**Kick-off: laser-guided autonomous forklift**

Integrators who build driverless pallet transport into factories and warehouses keep asking us for a small truck to sell under their own systems. They fit it to their fleet software, set its routes and answer for the finished site. It fetches a pallet from the floor, carries it and sets it down at conveyor or rack height, among people on foot.

**Must do**
- Lift 1,400 kg, load centre 600 mm from the fork face, to 1,600 mm.
- Take 1,200 mm long pallets, 800 and 1,000 mm wide, from the short end. The openings are 100 mm high and reach from 72.5 to 300 mm either side of the centreline. The far cross board starts 1,055 mm in and must be carried.
- Travel at 1.3 m/s empty and 1.0 m/s laden on main runs; lift a full load at 100 mm/s.
- Run 10 hours between charges, on 24 V.
- Charge at the integrators' docks, which touch the truck's right flank, seen from its nose, about 560 mm above the floor with 100 A.

**Must fit**
- 1,850 mm long, 1,100 mm wide, 2,300 mm high with forks down, 2,600 mm with forks up.
- Turning radius 1,350 mm.
- 750 kg without load, for upper floors.
- Indoors, 5 to 40 °C, level concrete with joints and dips up to 3 mm.

**Safety**
- ISO 3691-4 is the yardstick. The truck must stop for people, and moving parts must not trap fingers (ISO 13854).

**Business**
- 300 trucks a year. Works cost no more than €17,000.
- We have a general fabrication and machine shop with coating, electronics and assembly. Outside suppliers cover castings, forgings, gears, extrusions, springs, rubber and plastics of every usual kind.

Integrators' fitters have ordinary hand tools and a small crane, so service must suit them.

---

### What 1,400 kg asks of a 750 kg truck

The payload weighs 13.7 kN and acts 600 mm behind the fork face. A counterbalanced truck's forks must still reach past 1,055 mm, which leaves at most 1,850 − 1,055 = 795 mm of body to balance it. That needs 1,400 × 600 / 795 = 1,060 kg at the very back, which breaks the mass limit. The load must stand over wheels.

Legs outside the pallet fail on width: with a 1,000 mm pallet, even two 60 mm legs make 1,120 mm. So the legs run inside the forks and enter the pallet with them. The load centre then lies 24 mm inside the load rollers' pivots.

### Forks that hide the legs

The openings allow forks 180 mm wide, 195 mm off centre, which leaves 15 mm outside and 32.5 mm inside. Lowered, their tops stand at 90 mm. They are 6 mm folded S355 channels over legs 130 mm wide, with 15 mm bars inside their walls. The tips reach 1,109 mm from the face, and the flat top carries the far cross board for about 20 mm.

At the root each fork takes 6.87 kN × 0.6 m = 4.1 kN·m. It deepens there from 55 to 65 mm, and 4.1 kN·m × 38 mm / 1.4 × 10⁶ mm⁴ gives about 110 MPa. Both forks are welded to one 50 mm heel beam.

Each leg carries about 7.3 kN on two rollers in a rocker. Two 20 mm sides and two 10 mm straps form a box 50 mm deep: 7.3 kN × 719 mm / 46 cm³ = 114 MPa.

### One mast, half the stroke

A cylinder that lifts the forks directly needs 1,530 mm of stroke in a barrel at least as long, so it would stand over 3 m high when out. A ram under two chain sheaves needs only 765 mm and stays inside the mast. A two-stage mast would be shorter when closed, but rails that end 2,000 mm above the floor already fit under 2,300 mm, and a second pair costs money.

The carriage rollers stand 332 mm apart. The load hangs 687 mm behind the chains, so each roller takes 13.7 × 687 / 332 / 2 = 14 kN. Below the chain block the two 120 × 45 × 15 mm channels carry 13.7 kN × 735 mm = 10.1 kN·m. Over 155 cm³ that is 65 MPa.

Payload and carriage, estimated at 132 kg, ask 15 kN. A 50 mm plunger at 200 bar gives 39 kN, which is 18 kN at the forks after the doubling and 8% friction. At 115 mm/s the ram takes 6.8 L/min, or 1.9 kW at 170 bar, from a bought 3 kW pack. A ball screw would need a brake to hold the load; here a valve in the pack does that.

### One wheel that drives and steers

A single steered wheel turning 90° each way pivots the truck about its load rollers. The bumper's corner then sweeps 1,199 mm.

Rolling resistance at 2% of 2,080 kg is 410 N, or 47 N·m at the 230 mm wheel. The 1.25 kW motor and 24:1 gearbox give 90 N·m lasting and 270 peak, and 3,000 rpm gives 1.5 m/s. The 16 N·m brake makes 384 N·m at the wheel, below the gearbox's 450.

Turning the wheel at standstill takes about 4.4 kN × 0.6 × 19 mm = 50 N·m. The 165 W geared motor gives 120 N·m through a 17:85 gear pair, at 60°/s. A four-point slewing ring carries the wheel. Its seat would warp if welded in, so it is milled into a 20 mm plate that is screwed into the chassis.

### Standing upright with the load raised

The load rollers' track is only 390 mm, so a castor stands at each side of the drive wheel. Rigid castors would lift the drive wheel off at floor joints. These sit on arms under rubber buffers, each pressing down with 690 N and 420 N/mm when the truck drives nose first. Against roll that gives 2 × 420 × 324² = 88 kN·m/rad, while the raised load and truck ask about 36. Forks first, the castors trail the other way, on a longer lever. About 200 N/mm is left at each wheel, or 42 kN·m/rad, a thin margin that a test with the load raised must prove. An M16 stop screw over each castor arm therefore props the truck. Its 3 mm gap, 127 mm from the arm's pivot, lets the castor's wheel rise 3 × 152 / 127 = 3.6 mm nose first and 5.2 mm forks first, just past the 3 mm that dips need. The gap closes as the drive wheel's tyre wears. Fitters must reset it before it falls to 2.5 mm, or the castors will lift that wheel off in a dip.

### Steel, covers and the cost aim

At 300 a year the chassis, mast and carriage are mostly cut from plate by laser, or by flame where thick, and welded in fixtures; the mast's rails are sawn from rolled channel. Casting patterns would tie each change to a new tool. Pins are turned and the steering gears hobbed; gearbox, motors, cylinder, bearings and wheels are bought.

The main cover is curved both ways, so it cannot be folded. An injection mould that large would cost at least €100,000, or €330 on each of the first 300 trucks. We vacuum form it in 3.5 mm ABS with 3° of draft. Flat doors, screen box and tower cover are sheet steel.

### Energy and leads that must move

The 24 V, 180 Ah lithium iron phosphate battery holds 4.3 kWh and weighs 58 kg. A lead battery of the same use weighs about 150 kg and would bring the truck to 770 kg. The charging contacts sit on the right door, centred 562 mm up.

The traction motor turns with the wheel, so its leads loop over the steering axis between two clips. Fork leads run between the chains, over a pulley on the ram's head, and a spring keeps them taut. The leads of the navigation laser and the rest of the head climb two ducts in the mast's front corners. One hose joins pack and cylinder.

### Keeping people whole

Two corner scanners, the bumper strip and three stop buttons feed a two-channel safety relay. It allows 1.5 m/s only nose first, with the wheel within 15° of straight and the forks under 300 mm. Otherwise the limit is 0.3 m/s. Neither scanner sees behind the forks, so rear safety scanners must be added that stop travel and lift; how they see past a load is to be worked out. The carriage plate passes the mast with a 25 mm gap, as ISO 13854 asks for fingers, and the body with 35 mm.

### Building it and opening it again

Weld and coat the frames; fit rockers and castors; stand the mast between the cheeks. Run the carriage in from above, aim the forks with two jack screws and tighten the mast bolts. Sheave head and chains follow. The drive is built on its plate and lowered in as one unit, then come power electronics, pack, battery, control shelf, tower and covers.

For service the battery lifts out by two eye bolts once shell and top cover are off. With the power pack, the electronics shelf, the screen and its stand out too, the drive lifts out on its plate. With the shell off, a scanner comes out sideways behind its hood band.

### Check against the brief

- **Payload and lift height:** static strength met in forks, legs and mast, at most 114 MPa in the sums above against a yield of 345 for 20 mm S355. Fatigue of the welds isn't shown and must be worked out. A full load sinks by an estimated 13 mm at its centre: 2 mm in the forks, 4 in the mast, 4 in the legs, 2 in the chains and 1 in the rollers' play. A lift that ended at 1,600 mm would stop short by that much, so ours ends at 1,620 mm; the height under load is to be tested, as is steadiness with the load raised.
- **Pallets:** met; 10 mm under the top boards, 15 mm at the tightest side. The far board has its 20 mm of support only when the pallet is right up to the fork face, which the pallet switches must confirm.
- **Travel speed:** met on main runs, which ask 1.3 m/s empty and 1.0 laden: 1.5 m/s empty; laden, rolling takes 47 of the motor's 90 N·m, so it can hold that speed too. Forks first, or with the wheel turned past 15°, it crawls at 0.3 m/s, the price of scanning mainly ahead.
- **Lift speed:** 115 mm/s laden by calculation; to be tested.
- **Ten hours on 24 V:** to be tested; mean draw must stay under 430 W, less what the BMS holds back and ageing takes. Rolling laden at 1.0 m/s alone takes 410 W at the wheel, so the integrators must be asked for their duty cycle.
- **Docking:** met, 562 mm and 100 A.
- **Size:** met, 1,650 × 989 × 2,080 mm, and 2,375 mm with forks up, inside 1,850 × 1,100 × 2,300 and 2,600 mm.
- **Turning radius:** met, 1,199 of the 1,350 mm allowed.
- **Mass:** 680 kg estimated; to be weighed.
- **3 mm dips:** to be tested. With the drive wheel in one, its load falls from about 4.1 to 1.6 kN empty, so it may slip. Laden, 1.9 kN is left while the stopping ramp asks 2.35; grip must be calculated with the weight that braking shifts, and ramp or buffers changed if it falls short.
- **Temperature:** to be tested; the shell's screw holes leave it room to grow.
- **ISO 13854:** met where the carriage plate passes the body. It passes the tower with 27 mm, and mast and head with just the 25 asked; roller play and weld tolerances eat into that, so these gaps must be widened to suit before release. With 25 mm at the body alone, it would pass tower and head with only 15 to 17 mm, so carriage and forks stand 10 mm further back. Missed under the forks, which close to 9 mm or less over the legs, and at the mast's open back, where chains and rollers can be reached with the forks up; the rear scanners must cover these two places.
- **ISO 3691-4:** not yet met; we claim no performance level. Laden, a stopping ramp of 2.3 m/s² would need 4.8 kN, more than motor or tyre grip gives, so the ramp is set to 270 N·m / 0.115 m / 2,080 kg = 1.1 m/s². It takes 1.5 / 1.1 = 1.4 s, and the relay allows it 1.5 s. A test must show that the tyre grips with 2.35 kN / 4.4 kN = 0.53 of its load. If the truck misses the ramp, the relay drops the brake in, and the scanner fields must be set from measured stops. The rear scanners are still to come, and each safety function's performance level must be proved.
- **Cost:** not costed; bought parts and shop hours have yet to be added up against the €17,000. Welded plate, formed covers, a single mast and bought drives serve it.
- **Service:** met in layout; to be tried with fitters.

The model that follows doesn't have the rear scanners or the wider finger gaps yet. I hold its release for them, because they protect people.

design.py (build123d, millimetres) builds the pieces and their assembly, and ends with product, the parts list, where each made piece names the folder of its shop programs. Its other words: bodies: what moves as one, the first standing still; joins: how the copies of a body hold; joints: a tree, each at 0 in the pose drawn; stops: copies that meet at the end of a range; couples: gears, screws, belts and cables; rolls: how it runs on the floor; cables: drawn only; order: each copy with the way it comes from, and how far; show: about six seconds of the product at work; along: threaded on before the wire is fixed; bends: pressed aside as the other moves; carries: the load of its use; yearly: how many are made in a year; spec: the ratings, loads, sizes and flows of such a product; drives: what moves each axis; tools: tool points with their payload; unit: two parts of one bought reducer or screw; tolerances: datums, sizes and fits that matter, by piece. Part 1 of 6:

FILE: design.py
"""Laser-guided autonomous pallet stacker: 1,400 kg to 1,600 mm on a single mast, one steered drive wheel."""

import functools
import math

from build123d import *


# ---------------------------------------------------------------- sizes
# x runs across the truck, the nose points to -y, and y = 0 lies 1 in front of the carriage plate, FORK_L from the fork tips.
LENGTH, WIDTH, HEIGHT = 1650, 989, 2080
PAYLOAD, LOAD_CENTRE = 1400, 600
SIDES = (-1, 1)
PITCH = {3: 0.5, 4: 0.7, 5: 0.8, 6: 1, 8: 1.25, 10: 1.5, 12: 1.75, 16: 2}  # ISO metric coarse
CLEAR = {3: 3.4, 4: 4.5, 5: 5.5, 6: 6.6, 8: 9, 10: 11, 12: 13.5, 16: 17.5}  # ISO 273 medium

# Shell and top cover
NOSE_Y, BACK_Y, SHELL_HALF, SHELL_LOW, SHELL_TOP = -442, -45, 436, 190, 908
CROWN_R, BROW_R, CORNER_R, DRAFT, SHELL_WALL = 2000, 170, 75, 3, 3.5
TOP_NOSE_Y, TOP_HALF, TOP_LOW, TOP_Z, TOP_BROW_R, TOP_EDGE_R, TOP_WALL = -444, 224, 722, 945, 200, 22, 3
FACET_SINK, FACET_HALF, SEAM = 17, 162, 2
TOP_SCREW_Y, TOP_TUCK = -95, 28  # its sides reach so far into the shell
TOOLING_HOLES = [(-75, 889), (-250, 880), (-408, 755)]  # hold it while its sides are trimmed
PANEL_W, PANEL_H, PANEL_T, PANEL_WINDOW, PANEL_SCREWS = 300, 108, 2, (254, 76), (278, 84)
BUTTON_HOLE = 22.5  # IEC 60947-5-1, 22 mm
STOP_AT, LOW_BUTTONS, HIGH_BUTTONS, SELECTORS = (0, -16), (55, -16), (105, 20), (58, 20)
SHOULDER_Y, SHOULDER_TILT = -175, 35
LENS_X, LENS_W, LENS_V, LENS_L, LENS_R, LENS_LAP, LENS_T = 376, 50, 350, 215, 9, 6, 2.5
LENS_H, LENS_PLAY, LENS_DRAFT = 770, 0.3, 0.6
DOOR_Y, DOOR_Z, DOOR_R, DOOR_T = (-282, -12), (262, 812), 85, 1.5
HATCH_Y, HATCH_Z, HATCH_R = (-258, -36), (290, 784), 60
DOOR_SCREWS = [(y, z) for y in (-270, -24) for z in (365, 625)]
SHELL_SCREW = (-262, 225)
FLANK_CUT = [(-235, SHELL_LOW - 12), (-175, 245), (20, 245), (20, SHELL_LOW - 12)]
CHARGER_AT, CHARGER_SIZE, CHARGER_SCREWS, CHARGER_POLES, CHARGER_STRIP = (-187, 562), (130, 105, 28), (100, 76), 44, (104, 28, 6)

# Apron, hoods and bumper
APRON_HALF, APRON_Z, APRON_T, APRON_R, APRON_END_Y, APRON_SWEEP = 298, (66, 250), 3, 27, -372, 7
APRON_SCREW_Y, APRON_SCREW_Z = -384, (85, 150)
HOOD_HALF, HOOD_Z, HOOD_FRONT, HOOD_R, HOOD_SLANT, HOOD_T, HOOD_PLATE_T = 450, (120, 188), (302, -434), 60, 9, 3, 6
SCANNER_AT, SCANNER_SCREWS, SCANNER_DUCT = (405, -375), 36, (395, -356)
HOOD_LUG, HOOD_SCREW_Y, HOOD_FRONT_SCREW = (8, 20, 40), (-300, -75), 24
BUMPER_Z, BUMPER_H, BUMPER_DEEP, BUMPER_R, BUMPER_END_Y, BUMPER_SWEEP, BUMPER_RAIL_T, BUMPER_LEAD_Z = 45, 40, 28, 115, -105, 8, 6, 48
BUMPER_TAB, BUMPER_TAB_AT = (30, 30, 25), (372, -135)  # x of the front ones, y of the rear ones
EAR_HALF, EAR_TOP, GUARD_X, GUARD_W, GUARD_SCREW_Z = 478, 245, 464, 28, (80, 145, 210)

# Chassis
GROUND, FLOOR_T, DECK_Z, DECK_T, PLATE_T, FRAME_T = 25, 12, 340, 20, 20, 8
DECK_TOP, FLOOR_TOP = DECK_Z + DECK_T, GROUND + FLOOR_T
BULKHEAD_Y, BULKHEAD_T, BULKHEAD_IN, CHEEK_Y = -44, 10, 104, -165
LEG_W, LEG_TOP, LEG_END, STRAP_T, STRAP_END = 130, 75, 805, 10, 578
POST_Y, POST_T, LUG_T, DECK_DUCT_Y, DECK_DUCT_D, SLING_AT, SLING_D = (-396, -360), 12, 12, -385, 30, (-74, 908), 22
BAY_X, BAY_GAP, BAY_SCREW_IN, BAY_SCREW_Y = (-161, 233), 1, 16, (-350, -268, -186)  # the drive plate lies in a bay between the decks
BEARER_W, BEARER_L, BEARER_LEDGE = 60, 200, 28
CROSS_TIE_Z, CROSS_TIE_H = (GROUND, 445), 180  # join the cheeks in front of the mast
ROCKER_Y, ROCKER_Z, ROCKER_SPAN, ROCKER_H, ROCKER_T, ROCKER_TONGUE = 675, 50, 53, 38, 8, (108, 16)
ROLLER_D, ROLLER_W, PIN_D, SHIM_T, ROLLER_PLAY, AXLE_PIN = 80, 70, 20, 1, 0.4, (3, 36)
BEARING_D, BEARING_W = 47, 14  # 6204
CASTER_X, CASTER_Y, CASTER_D, CASTER_W, CASTER_TRAIL, CASTER_H, CASTER_BOLTS, CASTER_ROOM = 324, -262, 115, 55, 35, 150, (60, 80), 102
ARM_W, ARM_T, ARM_R, ARM_PIVOT, ARM_EAR, ARM_GAP = 124, 8, 10, (-75, 95), (-150, 55), 2
ARM_STOP_GAP, ARM_RIB = 2.5, (-200, 120)  # the arm stops on the bulkhead when its wheel has dropped 9
PROP_Y, PROP_GAP, PROP_L = -190, 3, 150  # and on its stop screw when the wheel has risen 3.6 nose first, or 5.2 forks first
# Each buffer presses its wheel down with 690 N and 420 N/mm: against roll, 2.5 times what the raised load asks
BUFFER_D, BUFFER_H, PRELOAD, ADJUSTER_BOSS = 60, 45, 2, (35, 40)

# Drive and steering
DRIVE_Y, DRIVE_ROOM, WHEEL_D, WHEEL_W, WHEEL_BOLTS, WHEEL_WEB = -292, 140, 230, 75, 80, (-24, -14)
AXLE_Z, LAY_X, CASE_TOP, HELICAL_RATIO, BEVEL_RATIO = WHEEL_D / 2, 65, 281, 4, 6
MODULE, RING_TEETH, PINION_TEETH, BACKLASH, RING_FACE, RING_BORE = 3, 85, 17, 0.2, 25, 90
STEER_X = MODULE * (RING_TEETH + PINION_TEETH) / 2
SLEW_Z, SLEW_BORE, SLEW_RACE, SLEW_D, SLEW_H, SLEW_STEP, SLEW_IN_PCD, SLEW_OUT_PCD, SLEW_SINK = 309, 120, 170, 226, 30, 4, 144, 200, 3
SPIGOT_H, ADAPTER_D, ADAPTER_H, ADAPTER_SINK, DECK_BORE = 5, 168, 31, 15, 176
MOTOR_Z, MOTOR_D, MOTOR_L, MOTOR_FLANGE, MOTOR_PILOT, SHAFT_D = SLEW_Z + SLEW_H + ADAPTER_H, 120, 180, 12, 80, 19
BRAKE_D, BRAKE_L, BRAKE_FLANGE, BRAKE_BORE, BRAKE_PCD, ENCODER_PCD, ENCODER_H = 128, 57.4, 9, 20, 112, 72, 30
BRIDGE_HALF, BRIDGE_W, BRIDGE_H, BRIDGE_T, BRIDGE_SCREWS = 34, 36, 46, 3, 100
P_CLIP_D, P_CLIP_T, P_CLIP_EAR = 22, 1.4, 19
# From the steering axis: the motor's clip, the belly of the leads' loop and the shelf's clip; the loop keeps R60 or more from lock to lock
MOTOR_CLIP, LOOP_BELLY, SHELF_CLIP = (-60, 30), (95, 5), (195, 106)
ENCODER_BORE, ENCODER_KEY, ENCODER_KEYWAY = 12, (4, 16), 1.8  # DIN 6885
PINION_Z, PINION_FACE, PINION_L, PINION_HUB, KEY_W, KEY_L, KEYWAY = 279, 29, 56, 36, 6, 32, 2.8  # DIN 6885
STEER_PILOT, STEER_SCREWS, STEER_FLANGE = 60, 72, 12
STOP_R, STOP_ANGLE, STOP_D, STOP_H, FLAG_R, FLAG_W, FLAG_T = 112, 102, 18, 30, 126, 20, 5
HOME_X, HOME_SCREWS = -119, 24
AHEAD_ZONE, CAM_ANGLE, CAM_R, ZONE_SWITCH_R = 15, -45, 101, 95  # the cam covers its switch within so many degrees of straight ahead

# Mast
MAST_Y, MAST_HALF, RAIL_DEEP, RAIL_FLANGE, RAIL_T, RAIL_Z = -84, 100, 120, 45, 15, (45, 2000)
MAST_FRONT, MAST_BACK = MAST_Y - RAIL_DEEP / 2, MAST_Y + RAIL_DEEP / 2
TIE_HALF, TIE_T, CAP_T, CAP_HALF, CAP_SCREWS = 85, 10, 15, 105, 48
FOOT_TIE_Z, ANCHOR_TIE_Z, SCREEN_TIE_Z, HEAD_TIE_Z = (45, 330), (855, 955), (1110, 1250), (1740, 2000)
# The load tips the mast backward: its upper pads bear on the bulkheads, its lower ones on two jack screws in the toes of the seats.
# These plumb the mast and aim the forks over the legs, 9 to either side at the legs' ends, before the mast bolts are tightened
JACK_UP, JACK_GAP, JACK_L, MAST_BOLT_HOLE = 16, 3, 35, 19
PAD_AT, PAD_SIZE, MAST_BOLTS, MAST_SHIM_T, SEAT_H, SEAT_TOE = ((-94, 295), (-92, 850)), (25, 96, 60), 36, 5, 40, 40
BARREL_D, BARREL_TOP, PLUNGER_D, COLLAR_FLATS, FOOT_SPIGOT, CYLINDER_LUG_Z, PORT_Z = 68, 920, 50, 52, 25, 880, 430
SHEAVE_LOW, CHAIN_R, CHAIN_H, CHAIN_W, SHEAVE_W, SHEAVE_BORE, SHEAVE_PIN_D, SHEAVE_SHIM_T, TREAD_FILLET = 1025, 48, 12, 20.6, 25, 28, 25, 0.5, 1
BLADE_T, BLADE_W, BLADE_L, SOCKET_H, PLUNGER_SPIGOT = 12, 46, 60, 35, (30, 22)
CHAIN_X = BLADE_T / 2 + SHEAVE_SHIM_T + SHEAVE_W / 2
KEEPER_GAP, KEEPER_SIZE, KEEPER_SCREWS, KEEPER_TAB = 2, (44, 76, 4), 26, 28
SHOE_T, SHOE_PLAY, SHOE_CLEAR, SHOE_BACK, SHOE_SCREW = 10, 0.3, 7, -21, (14, -31)  # it clears the ties by twice the laden mast's bow
GUIDE_X, GUIDE_Y, GUIDE_Z, GUIDE_T = (36, 52), -124, (730, 1930), 2.5  # the cable ducts, which also guide the sheave head
BLOCK_T, ANCHOR_TOP, ANCHOR_HOLE, ANCHOR_RIM, DUCT_X, DUCT_D = 20, 45, 12.5, 12, 46, 18
MAST_BLOCK_Z, MAST_BLOCK_T, MAST_BLOCK_BAR = 780, 40, (184, 25)
LOW_ZONE = 300  # up to this fork height the left roller bracket covers the height zone switch

# Carriage and forks; its own z = 0 is the fork top
FORK_L, FORK_W, FORK_H, FORK_X, FORK_T, FORK_R = 1160, 180, 55, 195, 6, 10
FORK_LOW, FORK_HIGH, FORK_POSE = 90, 1620, 200  # a full load sinks by about 13, and must still reach 1600
FORK_LIP, FORK_DROOP, BAR_T, BAR_L, BAR_BEVEL, BAR_LEAD_IN = 30, 14, 15, (510, 630), 6.5, 4
BAR_HOLES = [(130, -30), (490, -30)]  # near the fork's neutral axis; they hold the bar for milling
NOSE_SPAN, NOSE_TAPER, NOSE_H, TIP_SENSOR_Z, LEAD_TUBE, LEAD_TUBE_X = (990, 1126), 19, 40, -27, (8, 6, 860), 72
LEAD_TUBE_Y, LEDGE_TUBE_X, LEDGE_Y, PASSAGE_D = 100, (30, 320), 26, 6
BACK_HALF, BACK_TOP, BACK_T, EYE_X, EYE_DOWN, EYE_D = 372, 755, 10, 325, 37, 32
FINGER_GAP = 25  # ISO 13854, between the mast and the carriage, which leaves 35 at the bulkheads; nothing stands in it where a hand can reach
BACK_FRONT = MAST_BACK + FINGER_GAP
BACK_REAR = BACK_FRONT + BACK_T
HEEL_HALF, HEEL_TOP, HEEL_T, HEEL_H, HEEL_RUN, LEG_PLAY, NOTCH_R = 330, 120, 50, 65, 300, 4, 10  # the forks deepen to HEEL_H at their roots
FORK_FACE = BACK_FRONT + HEEL_T
BRACKET_X, BRACKET_T, BRACKET_FRONT, BRACKET_R, MAST_ROLLER_Z = 38, 15, -118, 12, (1, 333)
MAST_ROLLER_D, MAST_ROLLER_W, STUB_D, STUB_END, SIDE_ROLLER, SIDE_PLAY = 89.4, 25, 40, 30.5, (24, 15, 8), 0.5
# The side rollers sit on eccentric pins, which set them to rails from 168 to 173 apart
ECCENTRIC_ENDS, ECCENTRIC_L, THROW, THROW_ANGLE, DRIVER_SLOT, ECCENTRIC_LOCK = (5.5, 10.5), 36, 1, 30, (1.5, 2), 13.5
CARRIAGE_BLOCK_Z, HEEL_AT, HEEL_SCREWS, PALLET_SWITCH = 0, (350, 15), 80, (62, 28, FORK_FACE + 3 - BACK_REAR)
# The fork leads run between the chains, over a pulley on the sheave head; a spring on the carriage keeps them taut
LEAD_D, LEAD_X, LEAD_R, PULLEY_UP, PULLEY_D, PULLEY_W, PULLEY_HUB, PULLEY_SPACER = 3.5, 1.8, 42, 112, 92, 14, 19, 20
GRIP_D, GRIP_Z, GRIP_OFFSET, GRIP_EYE, EYE_HOLE = 9, (16, 48), 10, (8, 1.2), 3
SPRING_WIRE, SPRING_D, SPRING_COILS, SPRING_FREE, SPRING_FITTED = 1, 10, 28.25, 45, 65  # lengths inside its eyes; it pulls with 14 N
LEAD_HOLE, TIE_LEAD_Z, TIE_EYE_Z, SPRING_EYE_Z, BACK_LEAD_Z, WIRE_EYE_Z = 14, 910, 942, 45, 168, 195
STROKE = FORK_HIGH - FORK_LOW

# Tower, screen and head
TOWER_T, TOWER_R, TOWER_Z, TOWER_BACK, TOWER_SCREW_Y, TOWER_SCREW_Z = 2, 10, (925, 1880), -26, -60, (985, 1380)
TOWER_HALF, TOWER_FRONT = MAST_HALF + TOWER_T, MAST_FRONT - TIE_T - TOWER_T
SCREEN_AT, SCREEN_TILT, HOUSING, HOUSING_T, HOUSING_R, HOUSING_SCREWS = (-272, 1200), 30, (240, 175, 75), 2, 5, (216, 152)
DISPLAY, BEZEL, DISPLAY_BODY, DISPLAY_SCREWS = (166, 94), (204, 146, 8), (176, 120, 32), (190, 100)
STAND_HALF, STAND_Z, STAND_SCREWS, SCREEN_BACK_T = 80, (1120, 1225), (132, 70), 3
HEAD_HALF, HEAD_Y, HEAD_LOW, HEAD_T, HEAD_R, HEAD_SCREWS = 110, (-235, -24), 1852, 2, 2, (140, 70)
HEAD_TOP = RAIL_Z[1] + CAP_T + HEAD_T
GRID_X, GRID_Z = ((-98, -44), (-38, 38), (44, 98)), ((1864, 1885), (1890, 1914), (1919, 1953), (1958, 1985))
LIDAR_Y, LIDAR_PCD, HEAD_LAMP_Z, HEAD_DUCT_Z, TOP_SWITCH_AT = -130, 56, 1896, 1896, (46, 1988)
CAMERA_AT, CAMERA_TILT, CAMERA_SIZE, CAMERA_SCREWS, CAMERA_BRACKET, HEAD_LAMP_SCREWS = (-218, 1955), 40, (80, 32, 25), 45, (70, 3), 56
SPOT_AT, SPOT_TILT, SPOT_W, SPOT_T, SPOT_SCREWS, SOUNDER_Z, SOUNDER_HOLE, SOUNDER_SCREWS = (-196, 1797), 25, 116, 3, 70, 1638, 42, 76
GREEN_AT, GREEN_SCREWS, GREEN_EAR, AERIAL_Z, AERIAL_LEAD_Y = (-105, 1798), 96, 4, 1175, -176
HOOP_Z, HOOP_OUT, HOOP_KNEE, HOOP_D, HOOP_R, HOOP_PLATE, HOOP_SCREW_Z = (1590, 1750), (36, 70), 1645, 16, 24, (24, 6), (1568, 1772)

# Electrics and hydraulics
SHELF_Z, SHELF_HALF, SHELF_T, SHELF_R, SHELF_SCREW_Z, SHELF_SLOPE = 690, 150, 4, 4, (645, 678), (-60, 56)
BATTERY_X, BATTERY_Y, BATTERY_H, ANGLE_X, ANGLE_LEG, ANGLE_T, ANGLE_SCREWS = (-400, -165), (-345, -50), 360, -255, 44, 4, (100, 27)
BATTERY_PLUG, BATTERY_EYES = ((-395, -340), (-215, -135), 26), 180
PACK_AT, PACK_Z, PACK_W, PACK_BRACKET_T, PACK_SCREWS, PACK_FOOT_Y, PACK_H, PACK_TIES = (315, -280), 560, 160, 8, 82, -168, 56, (108, 108)
POWER_X, POWER_Z, POWER_T, POWER_SCREWS = 290, 630, 6, (210, 364)
REEL_SIZE, REEL_SCREWS, REEL_NOZZLE, LOW_SWITCH_AT = (68, 40, 40), 48, 8, (117, 50)
BOARD_AT, BOARD_SIZE, BOARD_SCREWS, BOARD_R, BOARD_T, STANDOFF_H = (-72, -215), (136, 76), (126, 66), 3, 1.6, 10
GROMMET_HOLE, GROMMET_D, GROMMET_BORE, WASHER_T = 12, 15, 8, 1.6
PLUG_PITCH, PLUG_ROW, STUD_H, SOCKET_DEEP, SOCKET_ROW = 12, 31, 8, 7, 12
# Bought modules: middle on their plate; length, width and height; screw spacing; screw; studs; sockets; cooling fins
POWER_MODULES = {
    "Traction drive": ((-35, -75), (140, 160, 62), (120, 176), 5, 5, 5, 9),
    "Steering drive": ((-60, 100), (90, 112, 45), (70, 128), 4, 2, 5, 6),
    "Main contactor": ((78, -28), (56, 54, 66), (0, 72), 5, 2, 1, 0),
    "Charge contactor": ((78, -122), (56, 54, 66), (0, 72), 5, 2, 1, 0),
    "Converter": ((25, 100), (60, 104, 36), (0, 120), 4, 2, 2, 5),
    "Main fuse": ((85, 100), (32, 86, 34), (0, 104), 5, 2, 0, 0),
}
WALL_MODULES = {
    **{name: ((x, 400), (26, 48, 24), (0, 60), 4, 2, 0, 0) for name, x in (("Steering fuse", 340), ("Charge fuse", 372), ("Control fuse", 404))},
    "Precharge unit": ((205, 400), (44, 48, 28), (0, 60), 4, 2, 1, 0),
}
SHELF_MODULES = {
    "Controller": ((0, -330), (200, 100, 44), (170, 116), 4, 0, 12, 15),
    "Safety relay": ((72, -216), (135, 56, 40), (110, 72), 4, 0, 17, 0),
    "Radio": ((126, -330), (44, 56, 30), (0, 72), 4, 0, 3, 0),
}
# The interface board's plugs, from left to right along its rear and its front edge
BOARD_PLUGS = (("left fork", "left green lamp", "head lamp", "spot lamp", "sounder", "right green lamp", "upper switch", "lower switch", "right fork"),
               ("left light", "home switch", "buttons", "controller", "safety relay", "charge contactor", "power pack", "right light", "supply"))

# ---------------------------------------------------------------- helpers
UP, DOWN, FRONT, REAR = (0, 0, 1), (0, 0, -1), (0, -1, 0), (0, 1, 0)
BASE = (Align.CENTER, Align.CENTER, Align.MIN)


def sin(a):
    return math.sin(math.radians(a))


def cos(a):
    return math.cos(math.radians(a))


def tan(a):
    return math.tan(math.radians(a))


def at(x, y, z, way=UP):
    """A place whose z points along way."""
    return Plane((x, y, z), z_dir=way).location


def grid(spacing, x=0, y=0):
    """The corners of a rectangular screw pattern; a pair if one spacing is 0."""
    return sorted({(x + i * spacing[0] / 2, y + j * spacing[1] / 2) for i in SIDES for j in SIDES})


def ring(pcd, count, start=0):
    return [(pcd / 2 * cos(start + 360 * k / count), pcd / 2 * sin(start + 360 * k / count)) for k in range(count)]


def block(x, y, z, mode=Mode.ADD):
    """A box between two values on each axis."""
    with Locations((sum(x) / 2, sum(y) / 2, sum(z) / 2)):
        Box(abs(x[1] - x[0]), abs(y[1] - y[0]), abs(z[1] - z[0]), mode=mode)


def area(u, v, r=0, mode=Mode.ADD):
    """A rectangle between two values on each axis of a sketch."""
    with Locations((sum(u) / 2, sum(v) / 2)):
        if r:
            RectangleRounded(abs(u[1] - u[0]), abs(v[1] - v[0]), r, mode=mode)
        else:
            Rectangle(abs(u[1] - u[0]), abs(v[1] - v[0]), mode=mode)


def boss(places, d, height):
    with Locations(*places):
        Cylinder(d / 2, height, align=BASE)


def drill(places, d, depth):
    """Holes that run from each place against its z."""
    with Locations(*places):
        Cylinder(d / 2, depth, align=(Align.CENTER, Align.CENTER, Align.MAX), mode=Mode.SUBTRACT)


def tap_blind(places, d, depth):
    """Blind threads, with the tap drill three pitches deeper."""
    drill(places, d, depth)
    drill(places, d - PITCH[d], depth + 3 * PITCH[d])


def pierce(points, d):
    """Round holes in a sketch."""
    with Locations(*points):
        Circle(d / 2, mode=Mode.SUBTRACT)


def outline(*corners):
    """A closed face through corners (u, v) or (u, v, radius)."""
    with BuildSketch() as sketch:
        Polygon(*[c[:2] for c in corners], align=None)
        for c in corners:
            if len(c) > 2:
                fillet(sketch.vertices().sort_by_distance((*c[:2], 0))[0], c[2])
    face = sketch.face()
    return face if face.normal_at().Z > 0 else -face


def path(*corners):
    """An open line through corners (u, v), each inner one (u, v, radius)."""
    edges, last = [], Vector(corners[0][:2])
    for a, b, c in zip(corners, corners[1:], corners[2:]):
        corner = Vector(b[:2])
        way_in, way_out = (corner - Vector(a[:2])).normalized(), (Vector(c[:2]) - corner).normalized()
        back = b[2] * tan(way_in.get_angle(way_out) / 2)
        edges += [Edge.make_line(last, corner - way_in * back), Edge.make_tangent_arc(corner - way_in * back, way_in, corner + way_out * back)]
        last = corner + way_out * back
    return Wire([*edges, Edge.make_line(last, Vector(corners[-1][:2]))])


def folded(t, *corners):
    """The section of bent sheet: one face runs through corners, and the metal lies t to its left."""
    other = []
    for k, c in enumerate(corners):
        ways = [(Vector(q[:2]) - Vector(p[:2])).normalized() for p, q in zip(corners[max(k - 1, 0):k + 1], corners[max(k - 1, 0) + 1:k + 2])]
        lefts = [Vector(-w.Y, w.X) for w in ways]
        shift = (lefts[0] + lefts[-1]) * (t / (1 + lefts[0].dot(lefts[-1])))
        other.append((c[0] + shift.X, c[1] + shift.Y, *[r - math.copysign(t, ways[0].cross(ways[-1]).Z) for r in c[2:]]))
    ends = [Edge.make_line(corners[k][:2], other[k][:2]) for k in (0, -1)]
    face = Face(Wire([*path(*corners).edges(), *path(*other).edges(), *ends]))
    return face if face.normal_at().Z > 0 else -face


def push(plane, face, span, mode=Mode.ADD):
    """Extrudes a face that is drawn on plane between two distances from it."""
    extrude(plane.offset(span[0]) * face, span[1] - span[0], dir=plane.z_dir, mode=mode)


def spin(*corners, mode=Mode.ADD):
    """Revolves corners (diameter, z) about z."""
    revolve(Plane.XZ * outline(*[(c[0] / 2, *c[1:]) for c in corners]), Axis.Z, mode=mode)


def crowned(half, nose, sweep, corner_r, back, inset=0):
    """Corners of a plan that runs forward on the left, over the crowned nose and back on the right."""
    r = CROWN_R - inset
    peak = nose + inset - r * (1 / cos(sweep) - 1)
    x, y = half - inset, peak + (half - inset) * tan(sweep)
    return [(-x, back), (-x, y, corner_r - inset), (0, peak, r), (x, y, corner_r - inset), (x, back)]


def teeth(count):
    """Involute spur teeth, 20 degrees, one of them on +x."""
    pitch_r = MODULE * count / 2
    base, tip, root = pitch_r * cos(20), pitch_r + MODULE, pitch_r - 1.25 * MODULE

    def half_width(r):
        a = math.acos(base / max(r, base))
        return math.degrees((math.pi * MODULE / 2 - BACKLASH) / (2 * pitch_r) + tan(20) - math.radians(20) - math.tan(a) + a)

    def point(r, a):
        return Vector(r * cos(a), r * sin(a))

    low, edges = max(base, root), []
    radii = [low + (tip - low) * k / 5 for k in range(6)]
    for a in (360 * k / count for k in range(count)):
        for s in SIDES:
            edges.append(Edge.make_spline([point(r, a + s * half_width(r)) for r in radii]))
            if root < base:
                edges.append(Edge.make_line(point(root, a + s * half_width(low)), point(low, a + s * half_width(low))))
        edges.append(Edge.make_three_point_arc(point(tip, a - half_width(tip)), point(tip, a), point(tip, a + half_width(tip))))
        edges.append(Edge.make_three_point_arc(point(root, a + half_width(low)), point(root, a + 180 / count), point(root, a + 360 / count - half_width(low))))
    return Face(Wire.combine(edges)[0])


# ---------------------------------------------------------------- frames and patterns
STEER = Pos(0, DRIVE_Y, 0)
CARRIAGE = Pos(0, 0, FORK_POSE)
SHEAVE_Z = SHEAVE_LOW + (FORK_POSE - FORK_LOW) / 2
SLOPE = Plane((0, 0, 0), x_dir=(1, 0, 0), z_dir=(0, -1, 1))  # the lens windows are trimmed along this plane's z
STEEP = Plane((0, 0, 0), x_dir=(1, 0, 0), z_dir=(0, -cos(60), sin(60)))  # and the brow along this one's
FACET_OUT = TOP_BROW_R - FACET_SINK
FACET = Plane((0, TOP_NOSE_Y + TOP_BROW_R - FACET_OUT * cos(45), TOP_Z - TOP_BROW_R + FACET_OUT * sin(45)), x_dir=(1, 0, 0), z_dir=(0, -1, 1))
SCREEN = Plane((0, *SCREEN_AT), x_dir=(1, 0, 0), z_dir=(0, -cos(SCREEN_TILT), sin(SCREEN_TILT)))
POWER = Plane((POWER_X, BULKHEAD_Y - POWER_T, POWER_Z), x_dir=(1, 0, 0), z_dir=FRONT)
WALL = Plane((0, BULKHEAD_Y, 0), x_dir=(1, 0, 0), z_dir=FRONT)
CHEEK_X, UPRIGHT_X = FORK_X - (LEG_W - PLATE_T) / 2, FORK_X + (LEG_W - PLATE_T) / 2
LEG_IN, LEG_OUT = FORK_X - LEG_W / 2, FORK_X + LEG_W / 2
LUG_X = CASTER_X + ARM_W / 2 + ARM_GAP
TIE_FRONT = MAST_FRONT - TIE_T
STUB_X = BRACKET_X + BRACKET_T
MAST_BOLT_AT = [(y + s * MAST_BOLTS / 2, z) for y, z in PAD_AT for s in SIDES]
BAY_SCREW_X = [x - s * BAY_SCREW_IN for s, x in zip(SIDES, BAY_X)]
BEARER_X = [x + s * (BEARER_W / 2 - BEARER_LEDGE) for s, x in zip(SIDES, BAY_X)]
DECK_DUCT_X = [x - s * BAY_GAP / 2 for s, x in zip(SIDES, BAY_X)]
HOOD_SCREW_Z = sum(HOOD_Z) / 2
KEEPER_Z = CHAIN_R + CHAIN_H / 2 + KEEPER_GAP
CAMERA = Plane((0, *CAMERA_AT), x_dir=(1, 0, 0), z_dir=(0, -cos(CAMERA_TILT), -sin(CAMERA_TILT))).offset(-CAMERA_SIZE[2])  # its back
P_CLIP_UP = P_CLIP_D / 2 + P_CLIP_T
BUNDLE_Z = MOTOR_Z + MOTOR_L + BRAKE_L + BRIDGE_H + P_CLIP_UP
SHELF_CLIP_AT = (SHELF_CLIP[0], DRIVE_Y + SHELF_CLIP[1])
SEAT_X, JACK_Z = LEG_IN - PLATE_T / 2, PAD_AT[0][1] - PAD_SIZE[2] / 2 + JACK_UP
ZONE_SWITCH_AT = (-TOP_SWITCH_AT[0], RAIL_Z[0] + LOW_ZONE - FORK_LOW + BRACKET_R)
WIRE_Y = MAST_Y + LEAD_R + GRIP_OFFSET
REEL_Y = MAST_BACK - REEL_SIZE[1] / 2
SHOE_SCREW_AT = grid((2 * SHOE_SCREW[0], 0), 0, SHOE_SCREW[1])
UNDER_FORK = -FORK_T - LEAD_TUBE[0] / 2
PILLAR_L = HOUSING[2] - HOUSING_T - SCREEN_BACK_T
SLEW_OUT_AT, SLEW_IN_AT, MOTOR_SCREW_AT = ring(SLEW_OUT_PCD, 8, 22.5), ring(SLEW_IN_PCD, 8, 22.5), ring(SLEW_IN_PCD, 4, 45)
STEER_SCREW_AT = grid((STEER_SCREWS, STEER_SCREWS), STEER_X)
STOP_AT_DECK = [(-STOP_R * cos(STOP_ANGLE), s * STOP_R * sin(STOP_ANGLE)) for s in SIDES]
ZONE_SCREW_AT = [(u * cos(CAM_ANGLE) - v * sin(CAM_ANGLE), u * sin(CAM_ANGLE) + v * cos(CAM_ANGLE)) for u, v in grid((0, HOME_SCREWS), ZONE_SWITCH_R)]
SCANNER_SCREW_AT = [(s * SCANNER_SCREWS / 2, 0) for s in SIDES]
ANGLE_XS = [ANGLE_X + s * ANGLE_SCREWS[0] / 2 for s in SIDES]
PACK_XS = [PACK_AT[0] + s * PACK_SCREWS / 2 for s in SIDES]
POST_X = APRON_HALF - APRON_T - POST_T / 2
PACK_FOOT_AT = [(x, PACK_FOOT_Y - DRIVE_Y) for x in PACK_XS]
ANGLE_AT_DECK = [(x, BATTERY_Y[0] - ANGLE_SCREWS[1] - DRIVE_Y) for x in ANGLE_XS]
ADJUSTER_AT = grid((2 * CASTER_X, 0), 0, CASTER_Y - DRIVE_Y)
BATTERY_TOP = DECK_TOP + BATTERY_H
BATTERY_EYE_AT = grid((0, BATTERY_EYES), sum(BATTERY_X) / 2, sum(BATTERY_Y) / 2)
CAP_SCREW_AT = grid((2 * MAST_HALF - RAIL_T, CAP_SCREWS), 0, MAST_Y)
HEAD_SCREW_AT = grid(HEAD_SCREWS, 0, MAST_Y)
LIDAR_SCREW_AT = [(x, LIDAR_Y + y) for x, y in ring(LIDAR_PCD, 3, 90)]
STAND_SCREW_AT = grid(STAND_SCREWS, 0, sum(STAND_Z) / 2)
TOWER_FIXINGS = [(TOWER_SCREW_Y, z) for z in (*TOWER_SCREW_Z, *HOOP_SCREW_Z, AERIAL_Z)] + grid((0, GREEN_SCREWS), *GREEN_AT)
SPOT_SCREW_AT = grid((SPOT_SCREWS, 0), 0, SPOT_AT[1])
SCREEN_DUCT = (2 * DUCT_X, sum(STAND_Z) / 2)
SCREEN_DUCT_AT = grid((SCREEN_DUCT[0], 0), 0, SCREEN_DUCT[1])
SPOT_LEAD = (1 - DUCT_X, SPOT_AT[1] + 14)
BOARD_SCREW_AT = [*grid(BOARD_SCREWS), (0, 0)]
PLUG_AT = {name: ((k - (len(row) - 1) / 2) * PLUG_PITCH, -s * PLUG_ROW) for s, row in zip(SIDES, BOARD_PLUGS) for k, name in enumerate(row)}
BUTTON_AT = [STOP_AT, *[(s * x, y) for x, y in (LOW_BUTTONS, SELECTORS, HIGH_BUTTONS) for s in SIDES]]
DROOP = FORK_LIP * tan(FORK_DROOP)


def flank(side, out=0):
    """A place on the shell's drafted side, or out from it, with y = 0 at the shell's rear edge."""
    return Pos(side * SHELL_HALF, BACK_Y, 0) * Rot(0, 0, -side * DRAFT) * Pos(side * out, 0, 0)


def shoulder(side):
    """The place of the stop button on the shell's rounded top edge."""
    back = BACK_Y - SHOULDER_Y
    x, z = SHELL_HALF - back * tan(DRAFT) - CORNER_R / cos(DRAFT), SHELL_TOP - (back - 30) * tan(DRAFT) - CORNER_R / cos(DRAFT)
    normal = Vector(side * sin(SHOULDER_TILT), -tan(DRAFT) * (sin(SHOULDER_TILT) + cos(SHOULDER_TILT)), cos(SHOULDER_TILT)).normalized()
    face = min(shell_form(0).faces(), key=lambda f: f.distance_to(Vector(side * x, SHOULDER_Y, z) + normal * CORNER_R))
    point = face.closest_points(Vector(side * x, SHOULDER_Y, z) + normal * (CORNER_R + 10))[0]
    way = face.normal_at(point)
    return Plane(point, x_dir=way.cross(Vector(side, 0, 0)), z_dir=way).location


# ---------------------------------------------------------------- shell, top cover and lights
def swept(inset, nose, top, brow_r, slope, low, lean=0):
    """Adds the crowned front, the brow and the top, wider and deeper than any cover."""
    front, rear, roof = nose + inset + (brow_r - inset) * (1 - tan(45 - lean / 2)), 150, top - inset / cos(slope)
    side = outline((front - (roof - low) * tan(lean), low), (rear, low), (rear, roof + (rear - BACK_Y) * tan(slope)), (front, roof + (front - BACK_Y) * tan(slope), brow_r - inset))
    axis = Axis((0, nose + CROWN_R, 0), UP)
    revolve((Plane.YZ * side).rotate(axis, -25), axis, 50)


@functools.cache
def shell_form(inset, low=100, back=0):
    """The shell's outer body, or the body that lies inset under it."""
    with BuildPart() as form:
        swept(inset, NOSE_Y, SHELL_TOP, BROW_R, DRAFT, low)
        half = [(SHELL_HALF - inset / cos(DRAFT) + (y - BACK_Y) * tan(DRAFT), y) for y in (-600, back)]
        push(Plane.XY, outline(*half, *[(-x, y) for x, y in half[::-1]]), (0, 1000), Mode.INTERSECT)
        flanks = [f for f in form.faces().filter_by(GeomType.PLANE) if abs(f.normal_at().X) > 0.9]
        fillet([e for f in flanks for e in f.edges() if e.center().Z > low + 1 and e.center().Y < back - 1], CORNER_R - inset)
    return form.part


@functools.cache
def top_form(inset, low=TOP_LOW - 30, back=0):
    """The top cover's outer body with its flat for the button panel, or the body that lies inset under it."""
    with BuildPart() as form:
        swept(inset, TOP_NOSE_Y, TOP_Z, TOP_BROW_R, 0, low, DRAFT)
        half = [(TOP_HALF - inset / cos(DRAFT) - (z - TOP_LOW) * tan(DRAFT), z) for z in (low - 10, 1000)]
        push(Plane.XZ, outline(*half, *[(-x, z) for x, z in half[::-1]]), (-back, 600), Mode.INTERSECT)
        flanks = [f for f in form.faces().filter_by(GeomType.PLANE) if abs(f.normal_at().X) > 0.9]
        fillet([e for f in flanks for e in f.edges() if e.center().Z > low + 1 and e.center().Y < back - 1], TOP_EDGE_R - inset)
        foot, r = FACET_HALF + inset * tan(22.5), 10 + inset
        scoop = outline((-foot, -inset, r), (foot, -inset, r), (foot + 40, 40 - inset), (-foot - 40, 40 - inset))
        push(Plane(FACET.origin, x_dir=(1, 0, 0), z_dir=-FACET.y_dir), scoop, (-150, 150), Mode.SUBTRACT)
    return form.part


def top_notch():
    """The shell's opening for the top cover, seen from above and in front."""
    def seen(y, z, x=None):
        return (TOP_HALF + SEAM - (z - TOP_LOW) * tan(DRAFT) if x is None else x, STEEP.to_local_coords(Vector(0, y, z)).Y)

    crown = CROWN_R - math.sqrt(CROWN_R**2 - TOP_HALF**2)
    brow_z = SHELL_TOP - BROW_R - (BACK_Y - NOSE_Y - BROW_R) * tan(DRAFT)
    edge = [seen(NOSE_Y + crown, TOP_LOW - SEAM), seen(NOSE_Y + crown + BROW_R * (1 - cos(60)), brow_z + BROW_R * sin(60)), seen(BACK_Y + 12, SHELL_TOP)]
    left = [(-u, v) for u, v in edge]
    with BuildSketch() as notch:
        with BuildLine():
            ThreePointArc(left[0], seen(NOSE_Y, TOP_LOW - SEAM, 0), edge[0])
            Polyline(*edge, *left[::-1])
        make_face()
        fillet(notch.vertices().group_by(Axis.Y)[0], 8)
    return notch.face()


def lens_outline(side, grow=0, v=LENS_V):
    with BuildSketch() as window:
        with Locations((side * LENS_X, v)):
            RectangleRounded(LENS_W + 2 * grow, LENS_L + 2 * grow, max(LENS_R + grow, 1))
    return window.face()


def apron_notch():
    x, top = APRON_HALF + SEAM, APRON_Z[1] + SEAM
    return outline((-x - 16, SHELL_LOW - 12), (x + 16, SHELL_LOW - 12), (x, SHELL_LOW + 12, 20), (x, top, 8), (-x, top, 8), (-x, SHELL_LOW + 12, 20))


def flank_notch():
    return outline(FLANK_CUT[0], (*FLANK_CUT[1], 30), *FLANK_CUT[2:])


def side_opening(y, z, r, small):
    """Door, frame and hatch follow the brow at their upper front corner."""
    return outline((y[0], z[0], small), (y[1], z[0], small), (y[1], z[1], small), (y[0], z[1], r))


def side_plane(side):
    """A side of the shell is trimmed square to the other one, on which it then lies."""
    return Plane(flank(side) * Rot(0, 0, 2 * side * DRAFT) * Plane.YZ.location)


def make_shell():
    with BuildPart() as shell:
        add(shell_form(0))
        add(shell_form(SHELL_WALL, 50, 20), mode=Mode.SUBTRACT)
        split(bisect_by=Plane.XY.offset(SHELL_LOW))
        split(bisect_by=Plane.XZ.offset(-BACK_Y))
        push(STEEP, top_notch(), (700, 1000), Mode.SUBTRACT)
        push(Plane.XZ, apron_notch(), (380, 500), Mode.SUBTRACT)
        for side in SIDES:
            for window in (side_opening(HATCH_Y, HATCH_Z, HATCH_R, 15), flank_notch()):  # hatch
                push(side_plane(side), window, (-50, 50), Mode.SUBTRACT)
            push(SLOPE, lens_outline(side), (600, 1000), Mode.SUBTRACT)
            drill([flank(side, 1) * at(0, y, z, (side, 0, 0)) for y, z in (*DOOR_SCREWS, SHELL_SCREW)], 8, 10)  # room to grow with heat
            drill([shoulder(side) * Pos(0, 0, 2)], BUTTON_HOLE, 12)
    return shell.part


def tower_notch():
    x, y = TOWER_HALF + SEAM, TOWER_FRONT - SEAM
    return outline((-x, y, TOWER_R + TOWER_T + SEAM), (x, y, TOWER_R + TOWER_T + SEAM), (x, BACK_Y + 15), (-x, BACK_Y + 15))


def panel_window():
    with BuildSketch() as window:
        RectangleRounded(*PANEL_WINDOW, 8)
    return window.face()


def tuck_plane(side):
    return Plane(Pos(side * TOP_HALF, 0, TOP_LOW) * Rot(0, side * DRAFT, 0) * Pos(0, 0, -TOP_LOW) * Plane.YZ.location)


def top_tuck():
    """What is trimmed from the top cover's sides, inside the shell."""
    front, roof = NOSE_Y + TOP_TUCK + 10, SHELL_TOP - TOP_TUCK
    return outline((front, TOP_LOW - 15), (BACK_Y + 15, TOP_LOW - 15), (BACK_Y + 15, roof), (front, roof + (front - BACK_Y - 15) * tan(DRAFT), BROW_R - TOP_TUCK))


def make_top_cover():
    with BuildPart() as cover:
        add(top_form(0))
        add(top_form(TOP_WALL, TOP_LOW - 50, 20), mode=Mode.SUBTRACT)
        split(bisect_by=Plane.XY.offset(TOP_LOW))
        split(bisect_by=Plane.XZ.offset(-BACK_Y))
        push(Plane.XY, tower_notch(), (TOP_Z - 10, TOP_Z + 1), Mode.SUBTRACT)
        for side in SIDES:
            push(tuck_plane(side), top_tuck(), (-30, 30), Mode.SUBTRACT)
            drill([at(*tuck_plane(side).from_local_coords(p), tuck_plane(side).z_dir * side) for p in TOOLING_HOLES], CLEAR[5], 40)
        push(FACET, panel_window(), (-10, 1), Mode.SUBTRACT)
        drill([FACET.location * Pos(*p, 1) for p in grid(PANEL_SCREWS)], CLEAR[5], 10)
        drill([at(s * CHEEK_X, TOP_SCREW_Y, TOP_Z) for s in SIDES], 7, 10)
    return cover.part


def lens_place(side):
    return SLOPE.location * Pos(side * LENS_X, LENS_V, LENS_H)


def under_skin(side, depth):
    """The body that lies so deep under the shell's skin, as seen from the lens."""
    return lens_place(side).inverse() * shell_form(depth, 50, 20)


def lens_layer(side, outer, inner, grow):
    """The part of the shell's corner between two depths that the lens's drafted outline covers."""
    with BuildPart() as layer:
        loft([Plane.XY.offset(h) * lens_outline(0, grow - h * tan(LENS_DRAFT), 0) for h in (-60, 90)], ruled=True)
        add(under_skin(side, outer), mode=Mode.INTERSECT)
        add(under_skin(side, inner), mode=Mode.SUBTRACT)
    return layer.part


def lens_hollow(side):
    return lens_layer(side, LENS_T, SHELL_WALL + LENS_T, -LENS_PLAY - LENS_T)


def make_lens(side):
    with BuildPart() as lens:
        add(lens_layer(side, 0, SHELL_WALL + LENS_T, -LENS_PLAY))
        add(lens_layer(side, SHELL_WALL, SHELL_WALL + LENS_T, LENS_LAP))  # bonding flange
        add(lens_hollow(side), mode=Mode.SUBTRACT)
    return lens.part


def make_left_lens():
    return make_lens(-1)


def make_right_lens():
    return make_lens(1)


@functools.cache
def make_light_strip(side):
    return lens_layer(side, LENS_T, LENS_T + 3, -15)


def make_button_panel():
    with BuildPart() as panel:
        with BuildSketch():
            RectangleRounded(PANEL_W, PANEL_H, 12)
            pierce(BUTTON_AT, BUTTON_HOLE)
            pierce(grid(PANEL_SCREWS), CLEAR[4])
        extrude(amount=PANEL_T)
    return panel.part


def make_door(charger=False):
    with BuildPart() as door:
        with BuildSketch(Plane.YZ):
            add(side_opening(DOOR_Y, DOOR_Z, DOOR_R, 10))
            pierce(DOOR_SCREWS, CLEAR[6])
            if charger:
                pierce(grid(CHARGER_SCREWS, *CHARGER_AT), CLEAR[6])
                with Locations(CHARGER_AT):
                    SlotCenterToCenter(CHARGER_POLES, 36, rotation=90, mode=Mode.SUBTRACT)  # for the terminals
        extrude(amount=DOOR_T / 2, both=True)
    return door.part


def make_left_door():
    return make_door()


def make_right_door():
    return make_door(charger=True)


# ---------------------------------------------------------------- apron, hoods and bumper
def make_apron():
    with BuildPart() as apron:
        push(Plane.XY, folded(APRON_T, *crowned(APRON_HALF, NOSE_Y, APRON_SWEEP, APRON_R, APRON_END_Y)), APRON_Z)
        drill([at(s * APRON_HALF, APRON_SCREW_Y, z, (s, 0, 0)) for s in SIDES for z in APRON_SCREW_Z], CLEAR[6], APRON_T)
    return apron.part


def hood_line(inset=0):
    x0, y0 = HOOD_FRONT[0] - inset * sin(HOOD_SLANT), HOOD_FRONT[1] + inset * cos(HOOD_SLANT)
    x = HOOD_HALF - inset
    return [(x0, y0), (x, y0 + (x - x0) * tan(HOOD_SLANT), HOOD_R - inset), (x, BULKHEAD_Y)]


def hood_screws(side=1):
    """Places on the band's outer face, at half its height, with x upright."""
    x, y = HOOD_FRONT[0] + HOOD_FRONT_SCREW * cos(HOOD_SLANT), HOOD_FRONT[1] + HOOD_FRONT_SCREW * sin(HOOD_SLANT)
    front = Plane((side * x, y, 0), x_dir=UP, z_dir=(side * sin(HOOD_SLANT), -cos(HOOD_SLANT), 0))
    return [front.location, *[Plane((side * HOOD_HALF, y, 0), x_dir=UP, z_dir=(side, 0, 0)).location for y in HOOD_SCREW_Y]]


def make_hood_band():
    """Unscrews, so that the scanner comes out sideways."""
    half = (HOOD_Z[1] - HOOD_Z[0]) / 2
    with BuildPart() as band:
        push(Plane.XY, folded(HOOD_T, *hood_line()), (-half, half))
        drill(hood_screws(), CLEAR[6], HOOD_T)
    return band.part


def make_hood_lug():
    """Hangs under the hood plate; its origin is the mouth of its thread."""
    thick, wide, high = HOOD_LUG
    top = HOOD_Z[1] - HOOD_PLATE_T - HOOD_SCREW_Z
    with BuildPart() as lug:
        with BuildSketch():
            add(outline((top, -wide / 2), (top, wide / 2), (top - high, wide / 2, 4), (top - high, -wide / 2, 4)))
            pierce([(0, 0)], 6)
        extrude(amount=-thick)
    return lug.part


def make_hood_plate():
    edge, post = hood_line(HOOD_T), APRON_HALF - APRON_T
    with BuildPart() as plate:
        with BuildSketch():
            add(outline(*edge, (LUG_X, BULKHEAD_Y), (LUG_X, POST_Y[1] + 20, 20), (post, POST_Y[1]), (post, APRON_END_Y + 1), (edge[0][0], APRON_END_Y + 1)))
            pierce([(SCANNER_AT[0] + x, SCANNER_AT[1] + y) for x, y in SCANNER_SCREW_AT], CLEAR[4])
            pierce([SCANNER_DUCT], 14)
        extrude(amount=HOOD_PLATE_T / 2, both=True)
    return plate.part


def bumper_line(inset):
    return crowned(WIDTH / 2, FORK_L - LENGTH, BUMPER_SWEEP, BUMPER_R, BUMPER_END_Y, inset)


def make_bumper_rail():
    with BuildPart() as rail:
        push(Plane.XY, folded(BUMPER_RAIL_T, *bumper_line(BUMPER_DEEP)), (-BUMPER_H / 2, BUMPER_H / 2))
        drill([at(0, FORK_L - LENGTH, BUMPER_LEAD_Z - BUMPER_Z, FRONT)], 8, 2 * BUMPER_DEEP)  # for the edge's lead
    return rail.part


def bumper_tabs():
    """Places on the floor plate, against the rail's inner face."""
    (side, _), _, (_, peak, _) = bumper_line(BUMPER_DEEP + BUMPER_RAIL_T + BUMPER_TAB[1] / 2)[::-1][:3]
    x, y = BUMPER_TAB_AT
    return [place for s in SIDES for place in (Pos(s * x, peak + x * tan(BUMPER_SWEEP), FLOOR_TOP) * Rot(0, 0, s * BUMPER_SWEEP), Pos(s * side, y, FLOOR_TOP) * Rot(0, 0, 90))]


def make_bumper_tab():
    with BuildPart() as tab:
        Box(*BUMPER_TAB)
        drill([at(0, 0, BUMPER_TAB[2] / 2)], CLEAR[10], BUMPER_TAB[2])
    return tab.part


def make_bumper():
    line = bumper_line(BUMPER_DEEP)
    with BuildPart() as bumper:
        with BuildSketch(Plane((*line[0], 0), x_dir=(-1, 0, 0), z_dir=REAR)):
            add(outline((0, -BUMPER_H / 2), (BUMPER_DEEP, -BUMPER_H / 2, 16), (BUMPER_DEEP, BUMPER_H / 2, 16), (0, BUMPER_H / 2)))
        sweep(path=path(*line))
    return bumper.part


def make_heel_guard():
    with BuildPart() as guard:
        with BuildSketch(Plane.XZ):
            area((-GUARD_W / 2, GUARD_W / 2), (GUARD_SCREW_Z[0] - 25, EAR_TOP - 5), 6)
            pierce([(0, z) for z in GUARD_SCREW_Z], 8)
        extrude(amount=-BULKHEAD_T)
    return guard.part


# ---------------------------------------------------------------- chassis
def make_floor_plate():
    line = bumper_line(BUMPER_DEEP + BUMPER_RAIL_T)
    with BuildPart() as floor:
        with BuildSketch():
            add(outline((line[0][0], BULKHEAD_Y), *line[1:-1], (line[-1][0], BULKHEAD_Y)))
            area((-LUG_X, LUG_X), (CHEEK_Y, 0), mode=Mode.SUBTRACT)
            pierce([(0, DRIVE_Y)], 2 * DRIVE_ROOM)
            pierce([(p.position.X, p.position.Y) for p in bumper_tabs()], 10)
            pierce([(s * CASTER_X, CASTER_Y) for s in SIDES], 2 * CASTER_ROOM)
            for s in SIDES:
                area((s * LEG_OUT, s * LUG_X), (CASTER_Y - 70, 0), mode=Mode.SUBTRACT)
        extrude(amount=FLOOR_T)
    return floor.part


def leg_side(top):
    """One side of a leg with its upright."""
    return outline((CHEEK_Y, GROUND), (LEG_END - 25, GROUND), (LEG_END, GROUND + 10), (LEG_END, LEG_TOP - 10), (LEG_END - 25, LEG_TOP), (BULKHEAD_Y, LEG_TOP), (BULKHEAD_Y, top), (CHEEK_Y, top))

def make_cheek():
    top = TOP_Z - TOP_WALL
    with BuildPart() as cheek:
        with BuildSketch(Plane.YZ):
            add(leg_side(top))
            pierce([(ROCKER_Y, ROCKER_Z)], PIN_D)
            pierce(MAST_BOLT_AT, MAST_BOLT_HOLE)
            pierce([SLING_AT], SLING_D)  # a crane lifts the truck here, over its centre of mass, with the top cover off
        extrude(amount=PLATE_T / 2, both=True)
        tap_blind([at(0, CHEEK_Y, z, FRONT) for z in SHELF_SCREW_Z] + [at(0, TOP_SCREW_Y, top)], 6, 14)
    return cheek.part


def make_cross_tie():
    with BuildPart() as tie:
        with BuildSketch(Plane.XZ):
            area((-LEG_IN, LEG_IN), (0, CROSS_TIE_H))
        extrude(amount=-FRAME_T)
    return tie.part


def bolt_window(y, z):
    """Lets a socket reach the lower mast bolts."""
    with Locations((y, z)):
        SlotCenterToCenter(MAST_BOLTS, 36, mode=Mode.SUBTRACT)


def make_mast_seat():
    """The mast's lower pad stands on it while the bolts go in; the toe leads it in, and holds a jack screw."""
    (y, z), (_, long, high) = PAD_AT[0], PAD_SIZE
    toe, ledge = y - long / 2 - JACK_GAP, z - high / 2
    with BuildPart() as seat:
        with BuildSketch(Plane.YZ):
            add(outline((CHEEK_Y, ledge - SEAT_H), (y + long / 3, ledge - SEAT_H), (y + long / 3, ledge), (toe, ledge), (toe, ledge + SEAT_TOE - 12), (toe - 5, ledge + SEAT_TOE), (CHEEK_Y, ledge + SEAT_TOE)))
        extrude(amount=PLATE_T / 2, both=True)
        drill([at(0, CHEEK_Y, JACK_Z, FRONT)], 10, toe - CHEEK_Y)
    return seat.part


def make_upright():
    with BuildPart() as upright:
        with BuildSketch(Plane.YZ):
            add(leg_side(DECK_Z))
            pierce([(ROCKER_Y, ROCKER_Z), ARM_PIVOT], PIN_D)
            bolt_window(*PAD_AT[0])
        extrude(amount=PLATE_T / 2, both=True)
        drill([at(0, ROCKER_Y, LEG_TOP)], 8, LEG_TOP - ROCKER_Z)
    return upright.part


def make_leg_strap():
    with BuildPart() as strap:
        with BuildSketch():
            Rectangle(LEG_W - 2 * PLATE_T, STRAP_END - CHEEK_Y, align=(Align.CENTER, Align.MIN))
        extrude(amount=STRAP_T)
    return strap.part


def make_leg_nose():
    with BuildPart() as nose:
        with BuildSketch(Plane.XZ):
            Rectangle(LEG_W - 2 * PLATE_T, LEG_TOP - GROUND - 20)
        extrude(amount=BULKHEAD_T)
    return nose.part


def make_bulkhead(side):
    """Drawn as the right one; the left one has other holes and is turned over."""
    hump = TOP_HALF - (TOP_Z - TOP_LOW) * tan(DRAFT)
    with BuildPart() as wall:
        with BuildSketch(Plane.XZ):
            add(outline((BULKHEAD_IN, GROUND), (EAR_HALF, GROUND, 8), (EAR_HALF, EAR_TOP, 8), (SHELL_HALF, EAR_TOP, 8), (SHELL_HALF, SHELL_TOP, CORNER_R),
                        (hump, SHELL_TOP, 5), (hump, TOP_Z, TOP_EDGE_R), (BULKHEAD_IN, TOP_Z)))
            area((LEG_IN, LEG_OUT), (0, LEG_TOP), mode=Mode.SUBTRACT)
            pierce([(GUARD_X, z) for z in GUARD_SCREW_Z], CLEAR[8])
            if side > 0:
                pierce(grid(POWER_SCREWS, POWER_X, POWER_Z), 6)
                pierce([LOW_SWITCH_AT], 12)
                pierce([p for p, _ in module_screws(WALL_MODULES)], 4)
            else:
                pierce([(-x, BATTERY_TOP + ANGLE_SCREWS[1]) for x in ANGLE_XS], 8)
        extrude(amount=BULKHEAD_T / 2, both=True)
    return wall.part


def make_left_bulkhead():
    return make_bulkhead(-1)


def make_right_bulkhead():
    return make_bulkhead(1)
